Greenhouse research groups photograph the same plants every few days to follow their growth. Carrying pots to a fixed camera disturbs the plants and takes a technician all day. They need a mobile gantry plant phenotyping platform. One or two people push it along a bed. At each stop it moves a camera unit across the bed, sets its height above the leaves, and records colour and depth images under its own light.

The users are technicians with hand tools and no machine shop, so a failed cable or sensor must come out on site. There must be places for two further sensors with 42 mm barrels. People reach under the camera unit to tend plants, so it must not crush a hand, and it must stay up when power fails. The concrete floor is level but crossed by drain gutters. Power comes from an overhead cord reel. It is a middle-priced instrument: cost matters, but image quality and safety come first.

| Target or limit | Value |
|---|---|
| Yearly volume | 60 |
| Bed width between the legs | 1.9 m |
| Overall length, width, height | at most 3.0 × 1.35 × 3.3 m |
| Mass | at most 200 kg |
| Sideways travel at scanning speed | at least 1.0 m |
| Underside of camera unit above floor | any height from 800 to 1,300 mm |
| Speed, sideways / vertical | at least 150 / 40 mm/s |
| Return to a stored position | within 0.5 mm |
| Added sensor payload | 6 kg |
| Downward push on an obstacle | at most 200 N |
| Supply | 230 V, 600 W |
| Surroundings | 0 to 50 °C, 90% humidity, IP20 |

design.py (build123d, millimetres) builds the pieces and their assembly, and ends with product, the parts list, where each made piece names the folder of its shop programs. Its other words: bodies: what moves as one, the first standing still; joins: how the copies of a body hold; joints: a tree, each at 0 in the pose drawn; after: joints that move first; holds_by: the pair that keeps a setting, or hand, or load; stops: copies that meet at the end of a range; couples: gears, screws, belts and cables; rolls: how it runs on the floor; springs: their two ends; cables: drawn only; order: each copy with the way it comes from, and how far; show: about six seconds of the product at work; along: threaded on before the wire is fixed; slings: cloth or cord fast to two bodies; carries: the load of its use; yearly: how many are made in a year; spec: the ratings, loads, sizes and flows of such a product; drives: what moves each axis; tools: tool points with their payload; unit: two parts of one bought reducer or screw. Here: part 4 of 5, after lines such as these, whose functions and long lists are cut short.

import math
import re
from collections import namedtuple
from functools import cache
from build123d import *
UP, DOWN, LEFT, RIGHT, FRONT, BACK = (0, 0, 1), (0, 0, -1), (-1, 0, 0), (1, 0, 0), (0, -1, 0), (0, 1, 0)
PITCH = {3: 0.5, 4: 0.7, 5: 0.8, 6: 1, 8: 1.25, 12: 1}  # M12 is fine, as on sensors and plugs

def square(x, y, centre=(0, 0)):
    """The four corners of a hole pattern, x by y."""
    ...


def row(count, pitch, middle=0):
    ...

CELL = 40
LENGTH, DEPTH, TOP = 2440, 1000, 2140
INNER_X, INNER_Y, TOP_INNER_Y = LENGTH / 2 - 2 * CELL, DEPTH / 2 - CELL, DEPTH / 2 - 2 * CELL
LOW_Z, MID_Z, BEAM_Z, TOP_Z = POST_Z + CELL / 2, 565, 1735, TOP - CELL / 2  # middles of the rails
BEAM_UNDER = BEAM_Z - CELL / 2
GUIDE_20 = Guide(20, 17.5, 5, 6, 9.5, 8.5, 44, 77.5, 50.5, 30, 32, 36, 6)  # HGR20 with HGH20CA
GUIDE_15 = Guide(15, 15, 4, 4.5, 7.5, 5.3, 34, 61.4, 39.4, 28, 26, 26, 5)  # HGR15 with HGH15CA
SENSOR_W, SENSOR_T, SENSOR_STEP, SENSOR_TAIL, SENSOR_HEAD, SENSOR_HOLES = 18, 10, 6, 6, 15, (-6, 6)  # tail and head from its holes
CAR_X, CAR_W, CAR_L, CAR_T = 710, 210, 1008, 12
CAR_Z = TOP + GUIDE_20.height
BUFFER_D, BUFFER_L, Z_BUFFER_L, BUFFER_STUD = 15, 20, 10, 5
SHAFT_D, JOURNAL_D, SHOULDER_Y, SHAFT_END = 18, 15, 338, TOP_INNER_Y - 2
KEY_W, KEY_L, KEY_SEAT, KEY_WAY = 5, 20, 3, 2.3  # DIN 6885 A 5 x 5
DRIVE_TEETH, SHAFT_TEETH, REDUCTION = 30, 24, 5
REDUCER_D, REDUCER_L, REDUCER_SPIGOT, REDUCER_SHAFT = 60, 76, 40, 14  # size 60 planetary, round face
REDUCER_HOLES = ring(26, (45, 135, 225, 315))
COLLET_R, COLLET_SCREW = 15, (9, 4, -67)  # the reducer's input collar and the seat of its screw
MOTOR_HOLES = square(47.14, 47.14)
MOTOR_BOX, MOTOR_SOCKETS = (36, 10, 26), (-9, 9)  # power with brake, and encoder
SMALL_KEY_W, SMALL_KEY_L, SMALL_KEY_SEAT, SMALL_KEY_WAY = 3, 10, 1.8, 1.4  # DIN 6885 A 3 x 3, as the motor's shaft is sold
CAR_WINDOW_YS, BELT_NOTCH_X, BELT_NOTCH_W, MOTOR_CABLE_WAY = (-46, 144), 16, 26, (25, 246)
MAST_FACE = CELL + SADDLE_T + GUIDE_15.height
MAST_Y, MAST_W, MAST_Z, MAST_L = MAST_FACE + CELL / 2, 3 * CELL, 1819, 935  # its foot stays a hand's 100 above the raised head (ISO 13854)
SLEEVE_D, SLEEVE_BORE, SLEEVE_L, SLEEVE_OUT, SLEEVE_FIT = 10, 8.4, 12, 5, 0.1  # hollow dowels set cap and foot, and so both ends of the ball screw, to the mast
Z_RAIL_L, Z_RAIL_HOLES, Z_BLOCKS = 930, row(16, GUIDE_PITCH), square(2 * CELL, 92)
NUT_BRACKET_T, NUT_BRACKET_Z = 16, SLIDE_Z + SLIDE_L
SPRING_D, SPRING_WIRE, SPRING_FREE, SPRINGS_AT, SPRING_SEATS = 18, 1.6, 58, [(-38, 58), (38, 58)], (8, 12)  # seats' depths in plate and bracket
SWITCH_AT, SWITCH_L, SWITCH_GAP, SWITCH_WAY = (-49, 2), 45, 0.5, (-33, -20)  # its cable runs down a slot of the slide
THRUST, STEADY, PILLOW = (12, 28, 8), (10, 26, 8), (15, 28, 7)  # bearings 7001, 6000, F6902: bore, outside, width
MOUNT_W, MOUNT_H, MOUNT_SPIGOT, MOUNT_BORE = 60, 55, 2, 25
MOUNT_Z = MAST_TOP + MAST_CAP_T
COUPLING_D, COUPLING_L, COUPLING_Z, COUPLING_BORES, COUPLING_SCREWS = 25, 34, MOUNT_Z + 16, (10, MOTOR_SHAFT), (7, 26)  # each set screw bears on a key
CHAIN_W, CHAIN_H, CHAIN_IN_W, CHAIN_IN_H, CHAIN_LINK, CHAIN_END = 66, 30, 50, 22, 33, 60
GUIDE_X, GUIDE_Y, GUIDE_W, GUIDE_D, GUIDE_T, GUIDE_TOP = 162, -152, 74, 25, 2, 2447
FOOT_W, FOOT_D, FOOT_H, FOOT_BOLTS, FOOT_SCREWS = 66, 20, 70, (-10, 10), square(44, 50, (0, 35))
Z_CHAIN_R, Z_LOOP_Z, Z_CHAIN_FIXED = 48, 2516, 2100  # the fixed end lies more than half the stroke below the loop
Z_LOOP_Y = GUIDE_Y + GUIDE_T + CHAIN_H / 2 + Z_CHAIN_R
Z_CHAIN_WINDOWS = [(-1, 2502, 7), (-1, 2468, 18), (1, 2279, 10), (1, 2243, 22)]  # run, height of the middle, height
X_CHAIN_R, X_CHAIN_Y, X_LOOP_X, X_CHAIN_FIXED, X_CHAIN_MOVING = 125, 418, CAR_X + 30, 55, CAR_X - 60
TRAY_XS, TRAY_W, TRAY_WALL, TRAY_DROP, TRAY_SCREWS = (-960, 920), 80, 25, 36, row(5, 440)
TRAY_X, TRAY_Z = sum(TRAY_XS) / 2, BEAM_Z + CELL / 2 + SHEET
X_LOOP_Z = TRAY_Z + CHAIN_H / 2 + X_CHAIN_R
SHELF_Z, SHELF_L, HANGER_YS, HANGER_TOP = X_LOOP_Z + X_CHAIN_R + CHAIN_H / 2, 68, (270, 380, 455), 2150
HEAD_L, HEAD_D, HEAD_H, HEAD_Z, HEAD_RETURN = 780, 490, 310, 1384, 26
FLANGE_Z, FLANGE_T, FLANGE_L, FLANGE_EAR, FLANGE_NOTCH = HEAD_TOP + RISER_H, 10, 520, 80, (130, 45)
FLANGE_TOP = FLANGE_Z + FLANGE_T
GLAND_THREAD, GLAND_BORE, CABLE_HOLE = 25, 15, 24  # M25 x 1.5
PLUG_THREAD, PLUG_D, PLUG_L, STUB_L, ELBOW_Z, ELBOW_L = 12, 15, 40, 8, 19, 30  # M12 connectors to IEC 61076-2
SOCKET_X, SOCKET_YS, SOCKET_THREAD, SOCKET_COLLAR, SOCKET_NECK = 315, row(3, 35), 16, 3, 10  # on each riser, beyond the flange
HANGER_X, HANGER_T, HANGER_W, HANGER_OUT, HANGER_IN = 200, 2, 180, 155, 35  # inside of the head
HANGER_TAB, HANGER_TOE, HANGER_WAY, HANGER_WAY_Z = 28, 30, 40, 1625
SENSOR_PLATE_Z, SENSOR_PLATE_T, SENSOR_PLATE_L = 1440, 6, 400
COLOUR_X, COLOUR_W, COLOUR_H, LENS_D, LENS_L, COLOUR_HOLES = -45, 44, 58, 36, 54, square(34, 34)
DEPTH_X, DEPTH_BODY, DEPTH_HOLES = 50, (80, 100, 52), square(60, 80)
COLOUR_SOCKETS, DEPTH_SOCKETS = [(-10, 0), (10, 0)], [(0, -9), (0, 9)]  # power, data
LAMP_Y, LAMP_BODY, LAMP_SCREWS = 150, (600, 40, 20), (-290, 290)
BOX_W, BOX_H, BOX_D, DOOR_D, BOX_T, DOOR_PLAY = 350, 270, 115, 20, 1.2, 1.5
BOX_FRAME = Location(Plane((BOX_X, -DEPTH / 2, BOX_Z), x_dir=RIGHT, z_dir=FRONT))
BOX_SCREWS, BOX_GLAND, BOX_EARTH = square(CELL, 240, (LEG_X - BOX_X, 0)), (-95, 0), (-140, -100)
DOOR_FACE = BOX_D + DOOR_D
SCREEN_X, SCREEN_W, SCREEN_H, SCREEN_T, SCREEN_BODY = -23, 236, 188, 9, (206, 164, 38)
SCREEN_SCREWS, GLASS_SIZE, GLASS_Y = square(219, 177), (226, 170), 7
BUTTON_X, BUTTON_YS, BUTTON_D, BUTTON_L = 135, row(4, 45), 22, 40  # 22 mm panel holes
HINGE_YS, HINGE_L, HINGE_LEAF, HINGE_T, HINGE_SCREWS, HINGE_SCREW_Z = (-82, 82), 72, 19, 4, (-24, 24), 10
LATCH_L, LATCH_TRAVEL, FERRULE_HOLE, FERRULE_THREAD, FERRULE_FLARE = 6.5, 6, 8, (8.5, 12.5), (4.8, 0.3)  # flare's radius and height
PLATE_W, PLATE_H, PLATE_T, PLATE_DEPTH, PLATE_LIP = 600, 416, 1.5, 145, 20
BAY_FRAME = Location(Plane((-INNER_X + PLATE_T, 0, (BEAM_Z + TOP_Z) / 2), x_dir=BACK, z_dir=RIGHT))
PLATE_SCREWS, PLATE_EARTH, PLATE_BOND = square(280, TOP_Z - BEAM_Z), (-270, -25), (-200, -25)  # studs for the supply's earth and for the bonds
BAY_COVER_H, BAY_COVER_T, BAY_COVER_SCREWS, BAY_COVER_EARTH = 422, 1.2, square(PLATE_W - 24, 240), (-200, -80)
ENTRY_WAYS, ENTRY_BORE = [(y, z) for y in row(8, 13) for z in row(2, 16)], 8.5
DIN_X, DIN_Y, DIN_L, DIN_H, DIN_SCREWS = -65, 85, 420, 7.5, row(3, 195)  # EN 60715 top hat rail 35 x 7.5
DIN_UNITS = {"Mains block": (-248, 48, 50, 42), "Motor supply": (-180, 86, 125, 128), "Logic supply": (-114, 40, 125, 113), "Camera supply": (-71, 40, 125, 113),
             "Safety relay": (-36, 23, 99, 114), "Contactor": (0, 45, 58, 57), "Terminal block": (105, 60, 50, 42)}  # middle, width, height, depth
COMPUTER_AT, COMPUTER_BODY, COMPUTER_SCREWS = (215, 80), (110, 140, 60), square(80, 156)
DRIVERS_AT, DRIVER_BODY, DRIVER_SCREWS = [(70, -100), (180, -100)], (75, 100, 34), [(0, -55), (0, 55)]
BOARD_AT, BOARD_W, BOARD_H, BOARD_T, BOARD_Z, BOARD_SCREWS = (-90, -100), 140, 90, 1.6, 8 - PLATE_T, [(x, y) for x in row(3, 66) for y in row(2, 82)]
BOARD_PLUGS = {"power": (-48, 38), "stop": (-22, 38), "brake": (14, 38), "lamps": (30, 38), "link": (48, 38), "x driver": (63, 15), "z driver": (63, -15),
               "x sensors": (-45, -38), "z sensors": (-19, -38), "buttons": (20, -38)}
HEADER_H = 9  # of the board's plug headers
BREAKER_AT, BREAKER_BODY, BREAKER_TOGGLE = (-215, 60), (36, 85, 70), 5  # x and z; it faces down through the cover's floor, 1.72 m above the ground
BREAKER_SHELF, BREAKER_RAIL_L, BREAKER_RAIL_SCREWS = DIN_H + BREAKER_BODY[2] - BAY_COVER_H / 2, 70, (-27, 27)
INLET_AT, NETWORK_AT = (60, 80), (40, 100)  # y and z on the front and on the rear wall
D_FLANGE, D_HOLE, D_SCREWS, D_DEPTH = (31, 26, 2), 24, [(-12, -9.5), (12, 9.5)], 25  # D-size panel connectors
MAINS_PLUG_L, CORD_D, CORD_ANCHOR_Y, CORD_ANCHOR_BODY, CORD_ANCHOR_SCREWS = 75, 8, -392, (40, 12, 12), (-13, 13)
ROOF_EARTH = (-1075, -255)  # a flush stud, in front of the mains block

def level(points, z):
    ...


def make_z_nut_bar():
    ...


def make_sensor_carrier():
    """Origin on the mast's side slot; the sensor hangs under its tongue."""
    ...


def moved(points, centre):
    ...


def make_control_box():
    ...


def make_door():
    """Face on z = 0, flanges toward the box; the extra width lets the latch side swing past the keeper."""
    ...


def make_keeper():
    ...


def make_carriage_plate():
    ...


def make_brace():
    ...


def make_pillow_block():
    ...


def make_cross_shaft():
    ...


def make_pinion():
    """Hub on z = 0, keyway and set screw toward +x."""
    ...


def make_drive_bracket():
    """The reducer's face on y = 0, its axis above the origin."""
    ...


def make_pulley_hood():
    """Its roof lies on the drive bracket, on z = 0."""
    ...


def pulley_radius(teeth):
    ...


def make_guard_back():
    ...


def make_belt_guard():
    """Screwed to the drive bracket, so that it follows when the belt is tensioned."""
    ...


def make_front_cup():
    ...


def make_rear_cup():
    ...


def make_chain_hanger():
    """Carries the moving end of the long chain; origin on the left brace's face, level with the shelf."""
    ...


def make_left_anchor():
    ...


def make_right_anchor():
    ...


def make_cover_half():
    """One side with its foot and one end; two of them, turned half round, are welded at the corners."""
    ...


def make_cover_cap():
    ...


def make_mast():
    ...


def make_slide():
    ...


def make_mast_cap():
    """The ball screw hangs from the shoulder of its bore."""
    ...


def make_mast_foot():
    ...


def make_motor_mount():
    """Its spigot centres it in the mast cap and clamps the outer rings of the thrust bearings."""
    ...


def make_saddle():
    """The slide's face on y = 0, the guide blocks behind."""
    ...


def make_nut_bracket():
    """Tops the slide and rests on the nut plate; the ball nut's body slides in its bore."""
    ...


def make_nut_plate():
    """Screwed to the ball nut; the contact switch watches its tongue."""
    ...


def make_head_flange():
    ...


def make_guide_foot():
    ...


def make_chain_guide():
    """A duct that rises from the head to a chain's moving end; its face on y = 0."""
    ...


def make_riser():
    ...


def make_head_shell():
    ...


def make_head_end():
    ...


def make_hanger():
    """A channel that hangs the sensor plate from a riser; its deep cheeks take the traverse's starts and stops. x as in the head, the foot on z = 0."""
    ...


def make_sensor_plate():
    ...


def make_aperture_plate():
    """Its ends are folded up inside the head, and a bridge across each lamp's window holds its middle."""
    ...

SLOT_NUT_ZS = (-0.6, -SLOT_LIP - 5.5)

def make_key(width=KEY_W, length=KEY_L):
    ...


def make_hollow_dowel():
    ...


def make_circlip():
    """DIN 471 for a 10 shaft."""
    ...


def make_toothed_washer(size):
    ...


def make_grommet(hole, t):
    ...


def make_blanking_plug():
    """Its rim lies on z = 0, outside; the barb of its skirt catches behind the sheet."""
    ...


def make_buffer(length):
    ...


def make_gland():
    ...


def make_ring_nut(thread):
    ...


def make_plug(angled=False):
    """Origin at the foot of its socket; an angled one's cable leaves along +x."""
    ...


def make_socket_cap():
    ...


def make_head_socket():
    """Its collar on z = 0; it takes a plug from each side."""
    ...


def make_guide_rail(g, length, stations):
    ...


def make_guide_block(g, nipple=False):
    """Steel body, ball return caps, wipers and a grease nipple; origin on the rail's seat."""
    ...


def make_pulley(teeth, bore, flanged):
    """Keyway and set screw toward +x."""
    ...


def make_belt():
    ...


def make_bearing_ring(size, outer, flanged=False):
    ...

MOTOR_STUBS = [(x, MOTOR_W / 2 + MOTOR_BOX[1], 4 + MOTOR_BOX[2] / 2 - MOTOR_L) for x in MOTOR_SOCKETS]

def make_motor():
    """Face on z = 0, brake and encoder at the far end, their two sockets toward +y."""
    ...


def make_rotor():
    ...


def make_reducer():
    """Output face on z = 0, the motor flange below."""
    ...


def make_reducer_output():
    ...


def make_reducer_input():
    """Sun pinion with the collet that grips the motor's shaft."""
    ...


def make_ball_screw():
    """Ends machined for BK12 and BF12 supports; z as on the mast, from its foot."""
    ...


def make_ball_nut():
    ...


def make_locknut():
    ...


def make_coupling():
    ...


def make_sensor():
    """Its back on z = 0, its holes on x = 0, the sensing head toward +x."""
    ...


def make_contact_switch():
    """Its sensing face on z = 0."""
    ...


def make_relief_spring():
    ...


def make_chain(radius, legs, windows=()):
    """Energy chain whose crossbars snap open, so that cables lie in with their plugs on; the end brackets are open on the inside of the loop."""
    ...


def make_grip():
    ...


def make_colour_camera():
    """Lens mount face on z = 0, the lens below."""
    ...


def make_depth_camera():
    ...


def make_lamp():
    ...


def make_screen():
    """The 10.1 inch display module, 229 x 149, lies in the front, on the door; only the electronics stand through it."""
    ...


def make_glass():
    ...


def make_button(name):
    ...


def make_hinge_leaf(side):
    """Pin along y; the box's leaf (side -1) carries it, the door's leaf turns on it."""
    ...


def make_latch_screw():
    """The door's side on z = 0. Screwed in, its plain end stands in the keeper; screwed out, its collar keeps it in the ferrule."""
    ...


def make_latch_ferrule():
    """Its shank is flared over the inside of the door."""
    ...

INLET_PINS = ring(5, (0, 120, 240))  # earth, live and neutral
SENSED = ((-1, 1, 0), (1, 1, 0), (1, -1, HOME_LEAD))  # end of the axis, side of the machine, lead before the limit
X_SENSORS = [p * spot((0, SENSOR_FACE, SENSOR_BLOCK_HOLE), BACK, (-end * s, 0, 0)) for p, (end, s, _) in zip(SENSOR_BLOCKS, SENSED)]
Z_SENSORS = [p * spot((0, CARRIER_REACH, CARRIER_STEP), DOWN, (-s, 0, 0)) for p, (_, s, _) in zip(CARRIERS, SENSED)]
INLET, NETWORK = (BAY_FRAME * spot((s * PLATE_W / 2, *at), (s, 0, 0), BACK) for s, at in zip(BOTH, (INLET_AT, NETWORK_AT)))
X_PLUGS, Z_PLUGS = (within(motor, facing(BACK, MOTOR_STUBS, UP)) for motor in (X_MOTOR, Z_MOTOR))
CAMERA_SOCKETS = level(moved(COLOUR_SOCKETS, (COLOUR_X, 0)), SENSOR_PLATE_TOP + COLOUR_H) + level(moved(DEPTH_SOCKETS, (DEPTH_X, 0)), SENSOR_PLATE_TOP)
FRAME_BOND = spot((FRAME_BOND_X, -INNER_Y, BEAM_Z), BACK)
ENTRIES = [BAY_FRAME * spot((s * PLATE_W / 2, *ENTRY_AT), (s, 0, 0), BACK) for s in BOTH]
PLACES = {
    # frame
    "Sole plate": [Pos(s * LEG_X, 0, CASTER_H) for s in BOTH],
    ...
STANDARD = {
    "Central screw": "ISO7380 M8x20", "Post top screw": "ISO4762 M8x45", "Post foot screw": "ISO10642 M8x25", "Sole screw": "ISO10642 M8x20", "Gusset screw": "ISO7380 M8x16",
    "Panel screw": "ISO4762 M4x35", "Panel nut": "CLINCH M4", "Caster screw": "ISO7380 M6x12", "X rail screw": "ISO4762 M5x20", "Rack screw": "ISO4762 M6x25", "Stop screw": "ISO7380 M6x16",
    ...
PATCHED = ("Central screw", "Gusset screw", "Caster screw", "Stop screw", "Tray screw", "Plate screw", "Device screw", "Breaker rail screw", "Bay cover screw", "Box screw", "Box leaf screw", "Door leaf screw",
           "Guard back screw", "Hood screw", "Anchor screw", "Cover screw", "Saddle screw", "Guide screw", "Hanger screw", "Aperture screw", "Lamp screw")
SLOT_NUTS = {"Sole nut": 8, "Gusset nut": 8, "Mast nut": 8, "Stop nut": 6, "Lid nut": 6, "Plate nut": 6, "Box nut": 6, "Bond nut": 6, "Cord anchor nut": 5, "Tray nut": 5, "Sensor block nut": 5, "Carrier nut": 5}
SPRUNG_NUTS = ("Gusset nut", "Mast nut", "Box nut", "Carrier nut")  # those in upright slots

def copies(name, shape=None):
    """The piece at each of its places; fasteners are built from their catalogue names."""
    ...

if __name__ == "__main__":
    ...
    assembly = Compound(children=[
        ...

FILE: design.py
        *copies("Standoff"),  # Standoff
        *copies("Board screw"),  # Board screw
        *copies("Earth stud"),  # Earth stud
        *copies("Earth washer", make_toothed_washer(4)),  # Earth washer
        *copies("Earth nut"),  # Earth nut
        *copies("Control box", make_control_box()),  # Control box
        *copies("Box nut"),  # Box nut
        *copies("Box screw"),  # Box screw
        *copies("Keeper", make_keeper()),  # Keeper
        *copies("Latch screw", make_latch_screw()),  # Latch screw
        *copies("Latch ferrule", make_latch_ferrule()),  # Latch ferrule
        *copies("Box gland", make_gland()),  # Box gland
        *copies("Box gland nut", make_ring_nut(GLAND_THREAD)),  # Box gland nut
        *copies("Door", make_door()),  # Door
        *copies("Box leaf", make_hinge_leaf(-1)),  # Box leaf
        *copies("Door leaf", make_hinge_leaf(1)),  # Door leaf
        *copies("Box leaf screw"),  # Box leaf screw
        *copies("Door leaf screw"),  # Door leaf screw
        *copies("Screen", make_screen()),  # Screen
        *copies("Screen glass", make_glass()),  # Screen glass
        *copies("Screen screw"),  # Screen screw
        *copies("Stop button", make_button("Stop button")),  # Stop button
        *copies("Mode switch", make_button("Mode switch")),  # Mode switch
        *copies("Reset button", make_button("Reset button")),  # Reset button
        *copies("Start button", make_button("Start button")),  # Start button
        *copies("Button nut", make_ring_nut(BUTTON_D)),  # Button nut
        *copies("X block", make_guide_block(GUIDE_20, nipple=True)),  # X block
        *copies("Carriage plate", make_carriage_plate()),  # Carriage plate
        *copies("X block screw"),  # X block screw
        *copies("Brace", make_brace()),  # Brace
        *copies("Brace screw"),  # Brace screw
        *copies("Pillow block", make_pillow_block()),  # Pillow block
        *copies("Pillow screw"),  # Pillow screw
        *copies("Pillow outer ring", make_bearing_ring(PILLOW, True, flanged=True)),  # Pillow outer ring
        *copies("Pillow inner ring", make_bearing_ring(PILLOW, False)),  # Pillow inner ring
        *copies("Cross shaft", make_cross_shaft()),  # Cross shaft
        *copies("Key", make_key()),  # Key
        *copies("Pinion", make_pinion()),  # Pinion
        *copies("Shaft pulley", make_pulley(SHAFT_TEETH, JOURNAL_D, flanged=True)),  # Shaft pulley
        *copies("Drive pulley", make_pulley(DRIVE_TEETH, REDUCER_SHAFT, flanged=False)),  # Drive pulley
        *copies("Belt", make_belt()),  # Belt
        *copies("Shaft set screw"),  # Shaft set screw
        *copies("Pulley set screw"),  # Pulley set screw
        *copies("Drive bracket", make_drive_bracket()),  # Drive bracket
        *copies("Drive washer"),  # Drive washer
        *copies("Drive screw"),  # Drive screw
        *copies("Guard back", make_guard_back()),  # Guard back
        *copies("Guard back screw"),  # Guard back screw
        *copies("Belt guard", make_belt_guard()),  # Belt guard
        *copies("Guard screw"),  # Guard screw
        *copies("Front cup", make_front_cup()),  # Front cup
        *copies("Rear cup", make_rear_cup()),  # Rear cup
        *copies("Cup screw"),  # Cup screw
        *copies("Grommet", make_grommet(CABLE_HOLE, CAR_T)),  # Grommet
        *copies("Reducer", make_reducer()),  # Reducer
        *copies("Reducer output", make_reducer_output()),  # Reducer output
        *copies("Reducer input", make_reducer_input()),  # Reducer input
        *copies("Reducer screw"),  # Reducer screw
        *copies("X motor", make_motor()),  # X motor
        *copies("X rotor", make_rotor()),  # X rotor
        *copies("X motor screw"),  # X motor screw
        *copies("Collet screw"),  # Collet screw
        *copies("Motor plug", make_plug(angled=True)),  # Motor plug
        *copies("Pulley hood", make_pulley_hood()),  # Pulley hood
        *copies("Hood screw"),  # Hood screw
        *copies("Chain hanger", make_chain_hanger()),  # Chain hanger
        *copies("Left anchor", make_left_anchor()),  # Left anchor
        *copies("Right anchor", make_right_anchor()),  # Right anchor
        *copies("Anchor screw"),  # Anchor screw
        *copies("Z chain", make_chain(Z_CHAIN_R, (Z_LOOP_Z - GUIDE_TOP + CHAIN_END, Z_LOOP_Z - Z_CHAIN_FIXED), Z_CHAIN_WINDOWS)),  # Z chain
        *copies("Cover half", make_cover_half()),  # Cover half
        *copies("Cover cap", make_cover_cap()),  # Cover cap
        *copies("Cover screw"),  # Cover screw
        *copies("Mast", make_mast()),  # Mast
        *copies("Mast nut"),  # Mast nut
        *copies("Mast screw"),  # Mast screw
        *copies("Mast dowel"),  # Mast dowel
        *copies("Z rail", make_guide_rail(GUIDE_15, Z_RAIL_L, Z_RAIL_HOLES)),  # Z rail
        *copies("Z nut bar", make_z_nut_bar()),  # Z nut bar
        *copies("Z rail screw"),  # Z rail screw
        *copies("Mast cap", make_mast_cap()),  # Mast cap
        *copies("Mast cap screw"),  # Mast cap screw
        *copies("Mast foot", make_mast_foot()),  # Mast foot
        *copies("Mast foot screw"),  # Mast foot screw
        *copies("Hollow dowel", make_hollow_dowel()),  # Hollow dowel
        *copies("Z buffer", make_buffer(Z_BUFFER_L)),  # Z buffer
        *copies("Sensor carrier", make_sensor_carrier()),  # Sensor carrier
        *copies("Carrier nut"),  # Carrier nut
        *copies("Carrier screw"),  # Carrier screw
        *copies("Z sensor", make_sensor()),  # Z sensor
        *copies("Z sensor screw"),  # Z sensor screw
        *copies("Ball screw", make_ball_screw()),  # Ball screw
        *copies("Thrust outer ring", make_bearing_ring(THRUST, True)),  # Thrust outer ring
        *copies("Thrust inner ring", make_bearing_ring(THRUST, False)),  # Thrust inner ring
        *copies("Steady outer ring", make_bearing_ring(STEADY, True)),  # Steady outer ring
        *copies("Steady inner ring", make_bearing_ring(STEADY, False)),  # Steady inner ring
        *copies("Circlip", make_circlip()),  # Circlip
        *copies("Locknut", make_locknut()),  # Locknut
        *copies("Coupling", make_coupling()),  # Coupling
        *copies("Coupling key", make_key(SMALL_KEY_W, SMALL_KEY_L)),  # Coupling key
        *copies("Coupling set screw"),  # Coupling set screw
        *copies("Motor mount", make_motor_mount()),  # Motor mount
        *copies("Z motor", make_motor()),  # Z motor
        *copies("Z rotor", make_rotor()),  # Z rotor
        *copies("Z motor screw"),  # Z motor screw
        *copies("Z block", make_guide_block(GUIDE_15)),  # Z block
        *copies("Saddle", make_saddle()),  # Saddle
        *copies("Z block screw"),  # Z block screw
        *copies("Slide", make_slide()),  # Slide
        *copies("Saddle screw"),  # Saddle screw
        *copies("Nut bracket", make_nut_bracket()),  # Nut bracket
        *copies("Nut bracket screw"),  # Nut bracket screw
        *copies("Ball nut", make_ball_nut()),  # Ball nut
        *copies("Ball nut screw"),  # Ball nut screw
        *copies("Nut plate", make_nut_plate()),  # Nut plate
        *copies("Relief spring", make_relief_spring()),  # Relief spring
        *copies("Contact switch", make_contact_switch()),  # Contact switch
        *copies("Switch nut", make_ring_nut(PLUG_THREAD)),  # Switch nut
        *copies("Head flange", make_head_flange()),  # Head flange
        *copies("Flange screw"),  # Flange screw
        *copies("Guide foot", make_guide_foot()),  # Guide foot
        *copies("Guide foot screw"),  # Guide foot screw
        *copies("Chain guide", make_chain_guide()),  # Chain guide
        *copies("Guide screw"),  # Guide screw
        *copies("Riser", make_riser()),  # Riser
        *copies("Riser screw"),  # Riser screw
        *copies("Head shell", make_head_shell()),  # Head shell
        *copies("Head end", make_head_end()),  # Head end
        *copies("Grip", make_grip()),  # Grip
        *copies("Hanger", make_hanger()),  # Hanger
        *copies("Hanger screw"),  # Hanger screw
        *copies("Hanger grommet", make_grommet(HANGER_WAY, HANGER_T)),  # Hanger grommet
        *copies("Key stud"),  # Key stud
        *copies("Head socket", make_head_socket()),  # Head socket
        *copies("Head socket nut", make_ring_nut(SOCKET_THREAD)),  # Head socket nut
        *copies("Head plug", make_plug()),  # Head plug
        *copies("Inner plug", make_plug()),  # Inner plug
        *copies("Camera plug", make_plug()),  # Camera plug
        *copies("Lamp plug", make_plug()),  # Lamp plug
        *copies("Socket cap", make_socket_cap()),  # Socket cap
        *copies("Blanking plug", make_blanking_plug()),  # Blanking plug
        *copies("Sensor plate", make_sensor_plate()),  # Sensor plate
        *copies("Dowel"),  # Dowel
        *copies("Hanger nut"),  # Hanger nut
        *copies("Sensor plate screw"),  # Sensor plate screw
        *copies("Colour camera", make_colour_camera()),  # Colour camera
        *copies("Colour camera screw"),  # Colour camera screw
        *copies("Depth camera", make_depth_camera()),  # Depth camera
        *copies("Depth camera screw"),  # Depth camera screw
        *copies("Aperture plate", make_aperture_plate()),  # Aperture plate
        *copies("Shell nut"),  # Shell nut
        *copies("Aperture screw"),  # Aperture screw
        *copies("Lamp", make_lamp()),  # Lamp
        *copies("Lamp screw"),  # Lamp screw
    ])


# ---------------------------------------------------------------- parts list

GREY, ANODISED, WHITE, STEEL, BLACK = "#8a8c8f anodised", "aluminium", "#e4e4e6 paint", "steel", "black plastic"
EXTRUSION, PLATE, FOLDING = "aluminium 6063-T6", "aluminium 6061-T6", "aluminium 5052-H32"

MADE = {
    (EXTRUSION, GREY): ["Post", "Leg rail", "Beam rail", "Top rail", "Top end rail", "Mast", "Slide"],
    (EXTRUSION, ANODISED): ["End stop"],
    (PLATE, ANODISED): ["Sole plate", "Bay lid", "Carriage plate", "Brace", "Pillow block", "Drive bracket", "Mast cap", "Mast foot", "Motor mount", "Saddle", "Nut bracket", "Head flange", "Guide foot", "Riser",
                        "Sensor block", "Sensor carrier", "Nut plate"],
    (PLATE, "#1c1c1c anodised"): ["Sensor plate"],
    (FOLDING, WHITE): ["Leg panel", "Fascia", "End panel", "Cover half", "Cover cap", "Chain guide", "Left anchor", "Right anchor", "Head shell", "Head end", "Aperture plate"],
    (FOLDING, ANODISED): ["Chain tray", "Chain hanger", "Hanger", "Bay cover", "Guard back", "Bay roof"],
    ("PA12", BLACK): ["Belt guard", "Front cup", "Rear cup"],
    (FOLDING, "black paint"): ["Pulley hood"],
    ("steel DC01", WHITE): ["Control box", "Door"],
    ("mild steel S235", WHITE): ["Keeper"],
    ("galvanised steel DX51D", "zinc steel"): ["Electrical plate", "Breaker bracket"],
    ("mild steel S235", "zinc steel"): ["X nut bar", "Z nut bar", "Rack nut bar"],
    ("steel C45", "nickel"): ["Cross shaft", "Pinion"],
    ("FR4", "green plastic"): ["Motion board"],
}


def thread(d, start, end, male=False, pitch=None):
    return {"male": male, "d": d, "pitch": pitch or PITCH[d], "from": list(start), "to": list(end)}


def sockets(points, d, z, to):
    return [thread(d, (x, y, z), (x, y, to)) for x, y in points]


def bought(name, finish, grams=None, threads=(), material=None):
    entry = {"bought": name, "finish": finish, "grams": grams, "threads": list(threads), "material": material}
    return {key: value for key, value in entry.items() if value}


block_threads = lambda g: sockets(square(g.along, g.across), g.screw, g.height, g.height - g.thread)
pulley_thread = lambda teeth, bore: [thread(4, (pulley_radius(teeth), 0, 0), (bore / 2 + KEY_WAY, 0, 0))]
leaf_threads = lambda side: [thread(4, (HINGE_T, y, side * HINGE_SCREW_Z), (0, y, side * HINGE_SCREW_Z)) for y in HINGE_SCREWS]
stub_threads = lambda normal, points: [thread(PLUG_THREAD, p, Vector(p) + Vector(normal) * STUB_L, True) for p in points]
m12_plug = lambda kind: bought(f"M12 {kind} plug, coded, moulded on its cable", BLACK, 15, [thread(PLUG_THREAD, (0, 0, 1), (0, 0, STUB_L))])
ring_nut = lambda d, pitch: bought(f"locknut M{d}x{pitch}", BLACK, 4, [thread(d, (0, 0, 0), (0, 0, 5), pitch=pitch)])
panel_button = lambda name, finish: bought(name, finish, 55, [thread(BUTTON_D, (0, 0, 0), (0, 0, -14), True, 1)])
SWIVEL_CASTER, RIGID_CASTER = "swivel caster 115 mm with total-lock brake, polyurethane, 120 kg", "rigid caster 100 mm, polyurethane, 80 kg"
X_GUIDE, Z_GUIDE = "plated linear guide HGR20 x 1440 with HGH20CA ball blocks", "plated linear guide HGR15 x 930 with HGH15CA ball blocks"
REDUCER_NAME, BALL_SCREW, HINGE = "planetary reducer PLE60, 5:1", "ball screw SFS1610 x 1005, C7, with nut and wipers", "cabinet hinge 72 x 38, 180 degrees"
STEPPER = "closed-loop stepper motor NEMA 23, 1.2 N m, 48 V 4 A, 1000-line encoder, spring-applied 24 V brake 1.5 N m, M12 sockets"
LATCH_UNIT = "captive thumb screw M5 with pin end and flare-in ferrule"
PILLOW_BEARING, THRUST_BEARING, SCREEN = "flanged ball bearing F6902-2RS C3", "angular contact ball bearing 7001-2RS", "surface-mount touch screen 10.1 inch, 24 V 10 W"
buffer = lambda length: bought(f"rubber buffer 15 x {length}, M4 stud", "black rubber", 0.3 * length, [thread(4, (0, 0, 0), (0, 0, -BUFFER_STUD), True)], "rubber")
SENSOR = bought("flat inductive proximity sensor 30 x 18 x 10, range 5 mm, 24 V PNP, normally closed", "yellow plastic", 8)
GLAND = bought("split cable gland M25 with multi-hole seal", BLACK, 20, [thread(GLAND_THREAD, (0, 0, 0), (0, 0, -9), True, 1.5)])
BOUGHT = {
    **{name: {"bought": standard + " with thread lock patch" * (name in PATCHED), "finish": "zinc steel"} for name, standard in STANDARD.items()},
    **{name: bought(f"T-slot nut M{d}, slot 8" + ", with spring ball" * (name in SPRUNG_NUTS), "zinc steel", None, [thread(d, (0, 0, SLOT_NUT_ZS[0]), (0, 0, SLOT_NUT_ZS[1]))], "steel") for name, d in SLOT_NUTS.items()},
    "Narrow gusset": bought("die-cast corner bracket 4080", GREY, 130, material="aluminium A380"), "Wide gusset": bought("die-cast corner bracket 8080", GREY, 220, material="aluminium A380"),
    "End cap": bought("profile end cap 40 x 80 with ribbed pins", "#d4d4d6 plastic", 11, material="PA6"), "Panel gasket": bought("panel gasket strip for slot 8", BLACK, 70, material="TPE"),
    "Swivel plate": bought(SWIVEL_CASTER, "zinc steel", 180), "Swivel fork": bought(SWIVEL_CASTER, "zinc steel", 300), "Swivel wheel": bought(SWIVEL_CASTER, "#262626 plastic", 260),
    "Brake pedal": bought(SWIVEL_CASTER, "zinc steel", 60), "Rigid fork": bought(RIGID_CASTER, "zinc steel", 290), "Rigid wheel": bought(RIGID_CASTER, "#262626 plastic", 200),
    "Panel seal": bought("self-adhesive foam tape 1.5 x 20", "black rubber", 4, material="foam"),
    "X rail": bought(X_GUIDE, STEEL, 3180, material="steel"), "X block": bought(X_GUIDE, "blackened steel", 300, block_threads(GUIDE_20), "steel"),
    "Z rail": bought(Z_GUIDE, STEEL, 1345, material="steel"), "Z block": bought(Z_GUIDE, "blackened steel", 180, block_threads(GUIDE_15), "steel"),
    "Rack": bought("gear rack module 2, 20 x 20 x 1257, with screw holes, pin holes and pin slots, plated", "zinc steel", 3400, material="steel C45"),
    "X buffer": buffer(BUFFER_L), "Z buffer": buffer(Z_BUFFER_L), "X sensor": SENSOR, "Z sensor": SENSOR, "Box gland": GLAND,
    "Box gland nut": ring_nut(GLAND_THREAD, 1.5), "Head socket nut": ring_nut(SOCKET_THREAD, 1.5), "Switch nut": ring_nut(PLUG_THREAD, 1), "Button nut": ring_nut(BUTTON_D, 1),
    "X chain": bought("openable energy chain 22 x 50, R125, with end brackets and strain-relief combs", "#161616 plastic", 800, material="PA6"),
    "Z chain": bought("openable energy chain 22 x 50, R48, with end brackets and strain-relief combs", "#161616 plastic", 480, material="PA6"),
    "DIN rail": bought("DIN rail 35 x 7.5", "zinc steel", 140, material="steel"), "Breaker rail": bought("DIN rail 35 x 7.5", "zinc steel", 23, material="steel"),
    "Breaker": bought("lockable two-pole main switch with overcurrent and residual-current breaker 230 V 6 A, 30 mA, DIN rail clip", "white plastic", 190),
    "Mains block": bought("terminal block 230 V for live, neutral and protective earth, DIN rail clip", "green plastic", 90),
    "Motor supply": bought("power supply 230 V to 48 V 10 A, DIN rail clip", "aluminium", 1500), "Logic supply": bought("power supply 230 V to 24 V 5 A, DIN rail clip", "aluminium", 600),
    "Camera supply": bought("power supply 230 V to 12 V 10 A, DIN rail clip", "aluminium", 600), "Safety relay": bought("two-channel safety relay 24 V, DIN rail clip", "yellow plastic", 190),
    "Contactor": bought("contactor 9 A, 24 V coil, DIN rail clip", "dark grey plastic", 220), "Terminal block": bought("terminal block, 24 ways in two decks, three of them fused at 4 A and one at 6.3 A slow, DIN rail clip", "grey plastic", 100),
    "Computer": bought("fanless industrial computer 12 V 60 W, six Ethernet ports, two of them with PoE, RS-485, two SSDs", "dark grey paint", 1000), "Driver": bought("closed-loop stepper driver 48 V 7 A", "black paint", 280),
    "Inlet": bought("locking mains inlet powerCON TRUE1, three poles: live, neutral and earth, 230 V 16 A", BLACK, 20),
    "Mains plug": bought("locking mains connector powerCON TRUE1, three poles: live, neutral and earth, with cord grip", BLACK, 45, material="PA6"),
    "Network socket": bought("RJ45 panel feed-through, D size", BLACK, 20), "Cord anchor": bought("strain-relief saddle clamp for an 8 mm cord", BLACK, 5, material="PA6"),
    **{name: bought(f"toothed lock washer DIN 6797 A M{d}", "zinc steel", material="spring steel") for name, d in (("Earth washer", 4), ("Bond washer", 6))},
    "Cable entry": bought("split entry frame with grommets and strain relief, 16 ways, 24-pole cut-out", "grey plastic", 45, material="PA6"), "Grommet": bought("cable grommet for a 24 hole in 12 plate", "black rubber", material="rubber"),
    "Hanger grommet": bought("cable grommet for a 40 hole in 2 sheet", "black rubber", material="rubber"), "Blanking plug": bought("snap-in blanking cap for a 55 hole", "white plastic", 6, material="PA6"),
    "Motor plug": m12_plug("angled"), **dict.fromkeys(("Head plug", "Inner plug", "Camera plug", "Lamp plug"), m12_plug("straight")),
    "Socket cap": bought("M12 screw cap", BLACK, 2, [thread(PLUG_THREAD, (0, 0, 1), (0, 0, STUB_L))]),
    "Head socket": bought("M12 panel feed-through, coded", "nickel", 25,
                          [thread(SOCKET_THREAD, (0, 0, 0), (0, 0, -SOCKET_NECK), True, 1.5), *stub_threads(UP, [(0, 0, SOCKET_COLLAR)]), *stub_threads(DOWN, [(0, 0, -SOCKET_NECK)])]),
    "Latch screw": bought(LATCH_UNIT, "dark grey plastic", 8, [thread(5, (0, 0, FERRULE_THREAD[0] - LATCH_TRAVEL), (0, 0, FERRULE_THREAD[1]), True)]),
    "Latch ferrule": {**bought(LATCH_UNIT, "nickel", 4, sockets([(0, 0)], 5, *FERRULE_THREAD)), "set": True},
    "Box leaf": bought(HINGE, "#777777 paint", 45, leaf_threads(-1)), "Door leaf": bought(HINGE, "#777777 paint", 35, leaf_threads(1)),
    "Screen": bought(SCREEN, "#b0aeaa paint", 900, sockets(SCREEN_SCREWS, 3, 0, 5.3)), "Screen glass": bought(SCREEN, "#0c0c0c plastic", 100, material="glass"),
    "Stop button": panel_button("emergency stop button 22 mm, two channels", "#c81414 plastic"), "Mode switch": panel_button("selector switch 22 mm", "#4caf1e plastic"),
    "Reset button": panel_button("push button 22 mm, white", "white plastic"), "Start button": panel_button("push button 22 mm, black", BLACK),
    "Pillow outer ring": bought(PILLOW_BEARING, STEEL, 12), "Pillow inner ring": bought(PILLOW_BEARING, STEEL, 6),
    "Thrust outer ring": bought(THRUST_BEARING, STEEL, 15), "Thrust inner ring": bought(THRUST_BEARING, STEEL, 7),
    "Steady outer ring": {"bought": "BEARING 6000"}, "Steady inner ring": {"bought": "BEARING 6000"},
    "Key": bought("parallel key DIN 6885 A 5x5x20", STEEL, 4, material="steel C45"), "Coupling key": bought("parallel key DIN 6885 A 3x3x10", STEEL, 0.7, material="steel C45"),
    "Hollow dowel": bought(f"hollow dowel {SLEEVE_D} x {SLEEVE_BORE} x {SLEEVE_L}", STEEL, 2, material="steel"),
    "Circlip": bought("circlip DIN 471 10", "blackened steel", 0.4, material="spring steel"),
    "Shaft pulley": bought("timing pulley HTD 5M, 24 teeth, bore 15, with flanges", "aluminium", 55, pulley_thread(SHAFT_TEETH, JOURNAL_D), PLATE),
    "Drive pulley": bought("timing pulley HTD 5M, 30 teeth, bore 14, without flanges", "aluminium", 95, pulley_thread(DRIVE_TEETH, REDUCER_SHAFT), PLATE),
    "Belt": bought("timing belt HTD 490-5M-20, steel cord", "black rubber", 40, material="rubber"),
    "Reducer": bought(REDUCER_NAME, "#242424 paint", 650, sockets(REDUCER_HOLES, 5, 0, -12) + sockets(MOTOR_HOLES, 4, -REDUCER_L, 10 - REDUCER_L)),
    "Reducer output": bought(REDUCER_NAME, STEEL, 250), "Reducer input": bought(REDUCER_NAME, STEEL, 80, [thread(4, *[(COLLET_SCREW[0], y, COLLET_SCREW[2]) for y in (-0.5, -10)])]),
    **dict.fromkeys(("X motor", "Z motor"), bought(STEPPER, "black paint", 1050, stub_threads(BACK, MOTOR_STUBS))), **dict.fromkeys(("X rotor", "Z rotor"), bought(STEPPER, STEEL, 230)),
    "Relief spring": bought(f"compression spring {SPRING_WIRE} x {SPRING_D} x {SPRING_FREE}, 7 active coils, 2.1 N/mm", "zinc steel", 7, material="spring steel"),
    "Contact switch": bought("inductive safety sensor M12x1, two channels, 24 V", "nickel", 30, [thread(PLUG_THREAD, (0, 0, 0), (0, 0, SWITCH_L), True)]),
    "Ball screw": bought(BALL_SCREW, STEEL, 1400, [thread(12, (0, 0, MOUNT_Z - MOUNT_SPIGOT - 1 - MAST_Z), (0, 0, COUPLING_Z - 4 - MAST_Z), True, 1)], "steel"), "Ball nut": bought(BALL_SCREW, STEEL, 190, material="steel"),
    "Locknut": bought("self-locking bearing nut M12x1", "blackened steel", 15, [thread(12, (0, 0, 0), (0, 0, 10), pitch=1)], "steel"),
    "Coupling": bought("fail-safe jaw coupling 25 x 34, bores 10 and 8 with keyways", "aluminium", 38,
                       [thread(4, (0, -COUPLING_D / 2, z), (0, -bore / 2 - SMALL_KEY_WAY, z)) for bore, z in zip(COUPLING_BORES, COUPLING_SCREWS)], PLATE),
    "Grip": bought("snap-in recessed grip 116 x 72", "#cfcfd1 plastic", 35, material="ABS"),
    "Colour camera": bought("colour camera 8 megapixels, GigE, 12 V 4 W, with C-mount lens", "black paint", 330, sockets(COLOUR_HOLES, 3, 0, 6) + stub_threads(UP, level(COLOUR_SOCKETS, COLOUR_H))),
    "Depth camera": bought("time-of-flight depth camera, GigE, 12 V 12 W", "dark grey paint", 600, sockets(DEPTH_HOLES, 4, 0, -8) + stub_threads(UP, level(DEPTH_SOCKETS, SENSOR_PLATE_T))),
    "Lamp": bought("LED bar lamp 600 mm, 24 V 20 W", "aluminium", 650, sockets([(x, 0) for x in LAMP_SCREWS], 4, 0, 8) + stub_threads(UP, [(x, 0, LAMP_BODY[2]) for x in LAMP_SCREWS])),
}


def some(name, test=lambda p: True):
    """Names of the copies of a piece whose place passes the test."""
    return [f"{name}-{k}" for k, place in enumerate(PLACES[name], 1) if test(place.position)]


def every(*names):
    return [copy for name in names for copy in some(name)]


def between(first, last):
    """The piece names from one to another in the table of places."""
    names = list(PLACES)
    return names[names.index(first):names.index(last) + 1]


def place_of(copy):
    name, _, number = copy.rpartition("-")
    return PLACES[name][int(number) - 1]


def axis_of(copy):
    return tuple(round(v, 6) + 0.0 for v in place_of(copy).z_axis.direction)


def nearest(name, copy):
    return min(some(name), key=lambda other: (place_of(other).position - place_of(copy).position).length)


def joined(name, to, how):
    return [[copy, to if "-" in to else nearest(to, copy), how] for copy in some(name)]


on_head = lambda p: p.Y < GUIDE_Y + 20
on_carriage = lambda p: p.Z > TRAY_Z + CHAIN_H and not on_head(p)
MOVING = {
    "cross shaft": every("Cross shaft", "Key", "Pinion", "Shaft pulley", "Shaft set screw", "Pillow inner ring"),
    "drive pulley": every("Reducer output", "Drive pulley", "Pulley set screw"), "traverse rotor": every("X rotor", "Reducer input", "Collet screw"),
    "lift screw": every("Ball screw", "Thrust inner ring", "Steady inner ring", "Circlip", "Locknut", "Coupling", "Coupling key", "Coupling set screw", "Z rotor"),
    "nut": every(*between("Ball nut", "Relief spring")),
    "head": every(*between("Z block", "Lamp screw")) + some("Chain stud", on_head) + some("Chain nut", on_head),
    "door": every("Door", "Door leaf", "Door leaf screw", "Latch ferrule", *between("Screen", "Button nut")), "latch": every("Latch screw"),
    **{copy.lower(): [copy] for copy in every("Swivel fork", "Swivel wheel", "Brake pedal", "Rigid wheel")},
}
CARRIAGE = [c for c in every(*between("X block", "Z motor screw")) + some("Chain stud", on_carriage) + some("Chain nut", on_carriage) if not any(c in body for body in MOVING.values())]


def hinge(name, on, copy):
    return {"name": name, "type": "hinge", "on": on, "moves": name, "at": list(place_of(copy).position), "axis": axis_of(copy)}


# ---------------------------------------------------------------- wiring
# 230 V 3 A    cord from an overhead reel > anchor on the end rail > drip loop > locking inlet > main switch with 30 mA breaker > mains block > three supplies, all inside the covered bay
# Earth        inlet > its own stud on the chassis; from a second stud to the bay cover, the frame, the control box and the mains block, and from there to the bay roof, each supply's earth terminal and 0 V
# 48 V 10 A    motor supply > two contactors in series > both drivers (7 A peak each, with a torque limit) > X and Z motors, 4 A, by 4 x 0.75 mm2 with a pair for the brake; each encoder by its own cable
# 24 V 5 A     logic supply > motion board (3 A fuse), safety relay, and by a fused terminal the screen; board outputs > two LED bars (1.7 A) and both brakes (0.3 A each, fed through the safety relay)
# 12 V 10 A    camera supply > 6.3 A terminal > computer (5 A with its PoE ports) by 2 x 1 mm2; 4 A terminals > colour camera (0.4 A), depth camera (1 A)
# Stop         both channels of the stop button and of the lift's contact switch, and the reset button > terminal block > safety relay, which drops the contactors and both brakes.
#              The mode switch bridges the contact switch for one move only: up, while the start button is held.
# Signals      three X and three Z sensors, start button and mode switch > board inputs; step, direction, enable and alarm between board and drivers; RS-485 from board to computer;
#              Ethernet from computer to both cameras, the screen and the network socket, and with power (PoE) to a spare socket on each riser. Nothing has a fan.
# Motors, head, cameras and lamps unplug. Entries and chains open, so each cable comes out whole with its plug on.
# The chains' combs grip the cables at both ends, and ties hold them between; ties, ring lugs and the plugs inside the bay are left out

def cable(d, *runs, finish="black rubber"):
    """A cable through the corners (x, y, z[, bend radius]) of its runs, each run on one body."""
    corners = [(body, Vector(*p[:3]), p[3] if len(p) > 3 else 3.5 * d) for body, points in runs for p in points]
    way = lambda k: (corners[k + 1][1] - corners[k][1]).normalized()
    through = [(*corners[0][:2], way(0))]
    for k in range(1, len(corners) - 1):
        (body, at, radius), before, after = corners[k], way(k - 1), way(k)
        half = math.radians(before.get_angle(after)) / 2
        if half < 0.01:
            through.append((body, at, after))
            continue
        back = min(radius * math.tan(half), *(0.495 * (corners[j][1] - at).length * (2 if j in (0, len(corners) - 1) else 1) for j in (k - 1, k + 1)))
        crown = at + (after - before).normalized() * back * math.tan(half / 2)
        through += [(body, at - before * back, before), (body, crown, (before + after).normalized()), (body, at + after * back, after)]
    through.append((*corners[-1][:2], way(len(corners) - 2)))
    return {"d": d, "finish": finish, "through": [[body, [round(v, 2) for v in at], [round(v, 3) for v in heading]] for body, at, heading in through]}


def local(frame, *points):
    return [tuple((frame * Pos(*p)).position) for p in points]


def car(*points):
    return [(CAR_X + p[0], *p[1:]) for p in points]


def terminal(name, side, shift=0):
    """Top (1) or bottom (-1) terminal of a unit on the DIN rail, in the bay's frame."""
    x, _, height, depth = DIN_UNITS[name]
    return x + shift, DIN_Y + side * height / 2, depth / 2


def plug(name, shift=0):
    return BOARD_AT[0] + BOARD_PLUGS[name][0] + shift, BOARD_AT[1] + BOARD_PLUGS[name][1], BOARD_Z + BOARD_T + HEADER_H


def driver_plug(k, port):
    return DRIVERS_AT[k][0] - DRIVER_BODY[0] / 2 - 4, DRIVERS_AT[k][1] + 32 * port, 22


def computer_port(k):
    return row(8, 13, COMPUTER_AT[0])[k], COMPUTER_AT[1] - COMPUTER_BODY[1] / 2, 42


def breaker_terminal(side, shift=0):
    return BREAKER_AT[0] + side * BREAKER_BODY[1] / 2, BREAKER_SHELF - BREAKER_BODY[2] / 2, BREAKER_AT[1] + shift


def inlet_pin(k):
    return D_DEPTH - PLATE_W / 2, INLET_AT[0] + INLET_PINS[k][0], INLET_AT[1] - INLET_PINS[k][1]


def bay_cable(d, *points, finish="black rubber"):
    return cable(d, ("frame", local(BAY_FRAME, *points)), finish=finish)


def mains_core(k, shift, finish):
    """From the inlet over the front entry's cables to the main switch."""
    (x, y, z), end, over = inlet_pin(k), breaker_terminal(-1, shift), 115 + shift
    return bay_cable(3, (x, y, z), (x + 12, y, z), (x + 12, 10, over), (x - 5, end[1], over), (x - 5, *end[1:]), end, finish=finish)


def to_roof():
    """The roof's earth wire: out of the mains block's foot and up in front of it."""
    x, y, z = terminal("Mains block", -1, ROOF_EARTH[1] - DIN_UNITS["Mains block"][0])
    start, turn = local(BAY_FRAME, (x, y, z), (x, y - 20, z))
    return cable(3, ("frame", [start, turn, (*ROOF_EARTH, turn[2]), (*ROOF_EARTH, TOP - 6)]), finish=EARTH)


def jumper(d, a, b, y, finish="black rubber"):
    """Between two terminals that face the same gangway, at height y in the bay."""
    return cable(d, ("frame", local(BAY_FRAME, a, (a[0], y, a[2]), (b[0], y, b[2]), b)), finish=finish)


def dropper(d, a, b, z, finish="black rubber"):
    """From a terminal that faces down to a plug that faces off the plate."""
    return cable(d, ("frame", local(BAY_FRAME, a, (a[0], a[1] - 45, a[2]), (b[0], b[1], z), b)), finish=finish)


def bridge(d, a, b, z):
    return cable(d, ("frame", local(BAY_FRAME, a, (*a[:2], z), (*b[:2], z), b)))


def from_bay(start, side, way, y, z):
    """From a plug or a bottom terminal through a way of the front (-1) or rear (1) entry, to the head of a run at y and z."""
    (_, up, out), wall = (BAY_FRAME.inverse() * ENTRIES[side > 0] * Pos(*ENTRY_WAYS[way], 0)).position, side * PLATE_W / 2
    lead = (start[0], start[1] - 35, start[2]) if start[1] > 0 else (*start[:2], start[2] + 28)
    return local(BAY_FRAME, start, lead, (start[0], up, out), (wall, up, out), (y, up, out)) + [(TRAY_XS[0] - 25, y, z)]


def travelling(d, lane, layer, start, *runs):
    """From the bay along the tray and through the long chain, then forward under the carriage; those for the left chain go straight to it."""
    y, r, x = X_CHAIN_Y + 7 * (lane - 3), X_CHAIN_R - 2.5 + 3.25 * layer, CAR_X - 110 - 7 * lane
    low, high = X_LOOP_Z - r, X_LOOP_Z + r
    (body, (first, *rest)), *others = runs
    across = [(first[0], y, high)] if first[0] < CAR_X - CAR_W / 2 else [(x, y, high), (x, first[1], high), (*first[:2], high)]
    return cable(d, ("frame", from_bay(start, 1, 2 * lane + (layer > 0), y, low) + [(X_CHAIN_FIXED, y, low)]),
                 (body, [(X_LOOP_X + r, y, low, r), (X_LOOP_X + r, y, high, r), *across, *rest]), *others)


def up_the_mast(x, y, *rest):
    """Across under the left brace at y, then up the back of the mast."""
    return "carriage", car((x, y), (x, MAST_FACE + CELL + 9, CAR_Z - 80), *rest)


def down_the_guide(side, shift, y, *rest):
    """Through an upright chain, down its guide and back to y over the flange."""
    x, rear, front, top = side * GUIDE_X + shift, Z_LOOP_Y + Z_CHAIN_R, Z_LOOP_Y - Z_CHAIN_R, Z_LOOP_Z + Z_CHAIN_R
    return (("carriage", car((x, 260 + shift), (x, rear, SHELF_Z - 15), (x, rear, top, Z_CHAIN_R), (x, front, top, Z_CHAIN_R))),
            ("head", car((x, front, GUIDE_TOP - CHAIN_END), (x, front, OVER_FLANGE), (x, y, OVER_FLANGE), *rest)))


def to_head_socket(side, k):
    x, y = side * SOCKET_X, SOCKET_YS[k]
    return down_the_guide(side, side * (12 - 8 * k), y, (x, y, OVER_FLANGE), (x, y, FLANGE_Z + SOCKET_COLLAR + PLUG_L))


def to_contact_switch():
    """Up a slot of the slide, under its lips."""
    top = NUT_BRACKET_Z + SWITCH_GAP + SWITCH_L
    return down_the_guide(-1, 12, SWITCH_WAY[1], (*SWITCH_WAY, OVER_FLANGE), (*SWITCH_WAY, top + 20), (*SWITCH_AT, top + 20), (*SWITCH_AT, top))


def to_camera(side, k, shift, socket):
    """From the inner plug of a head socket through the hanger's grommet."""
    x, y, z = side * SOCKET_X, SOCKET_YS[k], HANGER_WAY_Z
    return "head", car((x, y, INNER_PLUG_END), (x, y, z), (side * (HANGER_X + 40), shift, z), (side * (HANGER_X - 40), shift, z), (*socket[:2], z), (*socket[:2], socket[2] + PLUG_L))


def plug_tail(plug_place, beyond=0):
    return local(plug_place, (ELBOW_L + beyond, 0, ELBOW_Z))[0]


def to_x_motor(k):
    x, y, tail = MOTOR_CABLE_WAY[0], MOTOR_CABLE_WAY[1] + 8 * k - 4, plug_tail(X_PLUGS[k])
    return "carriage", car((x, y + 25), (x, y, CAR_Z - 60), (x, y, tail[2])) + [(tail[0], y, tail[2]), tail]


def to_z_motor(k):
    x, tail = -MOTOR_SOCKETS[k], plug_tail(Z_PLUGS[k])
    body, run = up_the_mast(x, 180 + x, (x, MAST_FACE + CELL + 9, MOUNT_Z + 20))
    return body, run + [plug_tail(Z_PLUGS[k], 40), tail]


def sensor_lead(sensor, length):
    """A point on the line of a sensor's cable, and where the cable leaves it."""
    return local(sensor, (-SENSOR_TAIL - length, 0, SENSOR_STEP / 2), (-SENSOR_TAIL, 0, SENSOR_STEP / 2))


def to_z_sensor(k):
    (end, side, _), (clear, tail), behind = SENSED[k], sensor_lead(Z_SENSORS[k], 30), MAST_FACE + CELL + 9
    x = side * (36 + 6 * end)
    return "carriage", car((x, 170), (x, behind, SHELF_Z + 80 * end), (x, behind, clear[2])) + [(clear[0], behind, clear[2]), clear, tail]


def from_x_sensor(k):
    """Along the top rail to beyond the carriage's reach, over its inner edge, down behind the fascia and along the lower rail."""
    side, (clear, tail) = SENSED[k][1], sensor_lead(X_SENSORS[k], 90)
    x, y, ledge, z = clear[0], side * (TOP_INNER_Y - 12), side * (INNER_Y + 4), TRAY_Z + 4 + 4 * k + 22 * (side < 0)
    return cable(3.5, ("frame", from_bay(plug("x sensors", 5 * k - 5), side, 14 + k % 2, ledge, z) + [(x, ledge, z), (x, ledge, TOP - 90), (x, y, TOP - 70), (x, y, tail[2]), clear, tail]))


def to_control_box(d, start, k, offset, *runs, finish="black rubber"):
    """Along the lower front rail, down behind the box and in through its gland."""
    ledge, z, (gx, gy) = -INNER_Y - 5.5, TRAY_Z + 3 + 8 * k, moved([offset], BOX_GLAND)[0]
    behind, inside = local(BOX_FRAME, (gx, gy, -65), (gx, gy, 40))
    return cable(d, ("frame", from_bay(start, -1, 8 + 2 * k, ledge, z) + [(behind[0] - 130, ledge, z), (behind[0] - 60, behind[1], z), (*behind[:2], z), behind, inside]), *runs, finish=finish)


def past_the_hinges(inset, *rest):
    """Up the box, then down beside the hinges, where the cable twists as the door opens, and along the door's foot."""
    x, y, z = inset - BOX_W / 2, BOX_H / 2 - inset, BOX_D - 12
    return ("frame", local(BOX_FRAME, (x, y, 45), (x, y, z), (x, y - 55, z))), ("door", local(BOX_FRAME, (x, -y, z), *[(*p[:2], p[2] if len(p) > 2 else z) for p in ((rest[0][0], -y), *rest)]))


BUTTON_BACKS = [(BUTTON_X, y, DOOR_FACE - BUTTON_L) for y in BUTTON_YS[::-1]]
SCREEN_BACK = DOOR_FACE - SCREEN_BODY[2]
OVER_FLANGE, INNER_PLUG_END, LAMP_PLUG_END = FLANGE_TOP + FOOT_H + 35, FLANGE_Z - SOCKET_NECK - PLUG_L, HEAD_Z + LAMP_BODY[2] + PLUG_L
SECOND, SUPPLIES = DIN_UNITS["Contactor"][1] + 3, ("Motor supply", "Logic supply", "Camera supply")
CORD_X, DRIP_LOOP = -INNER_X + CORD_D / 2, local(INLET, (0, 0, MAINS_PLUG_L), (0, 0, MAINS_PLUG_L + 40), (-75, 0, MAINS_PLUG_L + 40))
EARTH_LUG, BOND_LUG, EARTH = (*PLATE_EARTH, 6), (*PLATE_BOND, 6), "green rubber"
CABLES = [
    cable(CORD_D, ("frame", DRIP_LOOP + [(CORD_X, CORD_ANCHOR_Y, z) for z in (DRIP_LOOP[-1][2], TOP)])),  # the supply cord, as far as its anchor
    mains_core(1, -9, "brown rubber"), mains_core(2, 9, "blue rubber"),
    bay_cable(3, inlet_pin(0), (-250, *inlet_pin(0)[1:]), (-250, PLATE_EARTH[1], INLET_AT[1]), (*PLATE_EARTH, 40), EARTH_LUG, finish=EARTH),
    bay_cable(5, breaker_terminal(1), (-150, *breaker_terminal(1)[1:]), (-150, breaker_terminal(1)[1], 125), (-150, -30, 125), (-236, -10, 70), (-236, 20, 21), terminal("Mains block", -1, 12)),
    *[jumper(5, terminal("Mains block", 1, 18 - 8 * k), terminal(name, 1), 170 + 7 * k) for k, name in enumerate(SUPPLIES)],
    bay_cable(3, BOND_LUG, (*PLATE_BOND, 21), (-262, 20, 21), terminal("Mains block", -1, -14), finish=EARTH),
    *[jumper(3, terminal("Mains block", 1, -8 - 6 * k), terminal(name, 1, -12), 190 + 4 * k, EARTH) for k, name in enumerate(SUPPLIES)],
    jumper(3, terminal("Mains block", -1), terminal("Terminal block", -1, -28), 10, EARTH), to_roof(),
    jumper(5, terminal("Motor supply", -1), terminal("Contactor", -1), -20), jumper(5, terminal("Contactor", 1), terminal("Contactor", 1, SECOND), 140),
    *[dropper(5, terminal("Contactor", -1, SECOND + 10 * k), driver_plug(k, 1), 65) for k in range(2)],
    dropper(5, terminal("Logic supply", -1, -10), plug("power"), 55), jumper(3.5, terminal("Logic supply", -1, 10), terminal("Safety relay", -1, -6), 5),
    *[jumper(3, terminal("Safety relay", 1, 4 - 8 * k), terminal("Contactor", 1, SECOND * k - 14), 152 + 5 * k) for k in range(2)],
    dropper(3.5, terminal("Safety relay", -1), plug("stop"), 48), jumper(4, terminal("Safety relay", -1, 6), terminal("Terminal block", -1, -24), 15),
    jumper(4, terminal("Logic supply", -1), terminal("Terminal block", -1, -20), 0), jumper(5, terminal("Camera supply", -1), terminal("Terminal block", -1, -16), -5), jumper(5, terminal("Terminal block", -1, 24), computer_port(0), -12),
    dropper(4, terminal("Terminal block", -1, -8), plug("buttons"), 70), dropper(4, computer_port(1), plug("link"), 60),
    bridge(5, plug("x driver"), driver_plug(0, -1), 50), bridge(5, plug("z driver"), driver_plug(1, -1), 62),
    *[bridge(3, plug("brake", 8 * k - 4), driver_plug(k, 1), 72 + 6 * k) for k in range(2)],  # each motor cable's brake pair parts from it at the driver
    bay_cable(5, computer_port(5), *[(computer_port(5)[0], *at) for at in ((-20, 42), (-20, NETWORK_AT[1]), NETWORK_AT)], (PLATE_W / 2 - D_DEPTH, *NETWORK_AT)),
    *[from_x_sensor(k) for k in range(3)],
    travelling(7, 0, 1, driver_plug(0, 1), to_x_motor(1)), travelling(5, 0, -1, driver_plug(0, 0), to_x_motor(0)),
    travelling(7, 1, 1, driver_plug(1, 1), to_z_motor(1)), travelling(5, 1, -1, driver_plug(1, 0), to_z_motor(0)),
    *[travelling(3.5, 2 + k, -1, plug("z sensors", 3 * k - 3), to_z_sensor(k)) for k in range(3)], travelling(4, 5, -1, terminal("Terminal block", -1, 16), *to_contact_switch()),
    travelling(5, 6, -1, terminal("Terminal block", -1, 8), *to_head_socket(-1, 0)), travelling(6, 5, 1, computer_port(7), *to_head_socket(-1, 1)), travelling(5, 6, 1, plug("lamps"), *to_head_socket(-1, 2)),
    travelling(6, 2, 1, computer_port(2), *to_head_socket(1, 0)), travelling(6, 3, 1, computer_port(6), *to_head_socket(1, 1)), travelling(6, 4, 1, computer_port(3), *to_head_socket(1, 2)),
    cable(4, to_camera(-1, 0, 4, CAMERA_SOCKETS[0])), cable(4, to_camera(-1, 0, -4, CAMERA_SOCKETS[2])), cable(6, to_camera(1, 0, -5, CAMERA_SOCKETS[1])), cable(6, to_camera(1, 2, 5, CAMERA_SOCKETS[3])),
    cable(5, ("head", car((-SOCKET_X, SOCKET_YS[2], INNER_PLUG_END), (-SOCKET_X, SOCKET_YS[2], 1470), (-SOCKET_X, 120, 1470), (-60, 120, 1560), (-60, 190, 1560),  # a loop lets the aperture plate down
                          (LAMP_SCREWS[0], LAMP_Y, LAMP_PLUG_END + 60), (LAMP_SCREWS[0], LAMP_Y, LAMP_PLUG_END)))),

    cable(5, ("head", car(*[(LAMP_SCREWS[1], y, LAMP_PLUG_END + z) for y, z in ((LAMP_Y, 0), (LAMP_Y, 30), (-LAMP_Y, 30), (-LAMP_Y, 0))]))),
    to_control_box(8, terminal("Terminal block", -1), 0, (3, 0), *past_the_hinges(18, (BUTTON_X - 40, -110, 55), (*BUTTON_BACKS[-1][:2], 55), BUTTON_BACKS[-1])),
    to_control_box(6, computer_port(4), 1, (-4.2, 0), *past_the_hinges(30, (-90, -100, 55), (-60, -60, 55), (-60, -60, SCREEN_BACK))),
    to_control_box(2.5, BOND_LUG, 2, (-1.5, 5.2), ("frame", local(BOX_FRAME, (*BOX_EARTH, 40), (*BOX_EARTH, 6))), finish=EARTH),
    cable(3, ("frame", from_bay(BOND_LUG, -1, 6, 60 - INNER_Y, BEAM_Z)[:-1] + local(FRAME_BOND, (0, 0, 60), (0, 0, 4))), finish=EARTH),
    cable(3, ("frame", local(BAY_FRAME, BOND_LUG, (*PLATE_BOND, 50), (-120, 0, 110), (-120, -80, 110), (*BAY_COVER_EARTH, 110), (*BAY_COVER_EARTH, PLATE_DEPTH - 6))), finish=EARTH),
    *[cable(3, ("door", local(BOX_FRAME, (a[0], a[1] - 5, a[2]), (a[0], a[1] - 5, 70), (b[0], b[1] + 5, 70), (b[0], b[1] + 5, b[2])))) for a, b in zip(BUTTON_BACKS, BUTTON_BACKS[1:] + [(50, -70, SCREEN_BACK)])],
]


# ---------------------------------------------------------------- order of assembly

def put(names, way=None, travel=80, **more):
    names = every(names) if isinstance(names, str) and names in PLACES else [names] if isinstance(names, str) else names
    return [{"put": names, **({"from": list(way), "travel": travel} if way else {}), **more}]


def driven(names, travel=80, sign=1):
    """Screws and other round parts, each along its own axis."""
    names = every(names) if isinstance(names, str) else names
    return [step for way in dict.fromkeys(map(axis_of, names)) for step in put([c for c in names if axis_of(c) == way], [sign * v for v in way], travel)]


def reached(names, first, aside):
    """Nuts that come down into the beam, move across, and go home along their axis."""
    return [step for way in dict.fromkeys(map(axis_of, names)) for step in put([c for c in names if axis_of(c) == way], path=[[first * v for v in way], list(aside), [0, 0, 1000]])]


def built(name, steps, way, travel):
    return [{"group": name, "steps": steps}, *put("@" + name, way, travel)]


def leg_steps(s):
    side = lambda p: s * p.X > 0
    at = lambda z: lambda p: side(p) and abs(p.Z - z) <= CELL / 2 + 0.1
    in_rail = lambda z: lambda p: at(z)(p) and abs(p.Y) < INNER_Y - 1
    in_post = lambda p: side(p) and p.Z < BEAM_UNDER - 1

    def rail(z, *fittings):
        slid = [step for name in fittings for step in put(some(name, in_rail(z)), FRONT, DEPTH)]
        return built(f"leg rail {s} {z}", put(some("Leg rail", at(z))) + slid + driven(some("Central screw", at(z))), UP, TOP - z)

    wide = lambda p: side(p) and abs(p.X) > INNER_X + 1
    swivels, rigids = (zip(*(some(name, side) for name in names)) for names in (("Swivel plate", "Swivel fork", "Swivel wheel", "Brake pedal"), ("Rigid fork", "Rigid wheel")))
    return [*put(some("Sole plate", side)), *put(some("Post", side), UP), *driven(some("Post foot screw", side)),
            *rail(LOW_Z, "Sole nut", "Panel gasket"), *driven(some("Sole screw", side)), *put(some("Leg panel", side), UP, TOP), *rail(MID_Z, "Panel gasket"),
            *put(some("Gusset nut", in_post) + some("Box nut", side), UP, 700), *rail(BEAM_Z, "Gusset nut", *["Plate nut"] * (s < 0)),
            *put(some("Wide gusset", side), DOWN, 150), *driven(some("Gusset screw", wide)),
            *[step for parts in (*swivels, *rigids) for step in put(list(parts), DOWN, 150)], *driven(some("Caster screw", side), 150)]
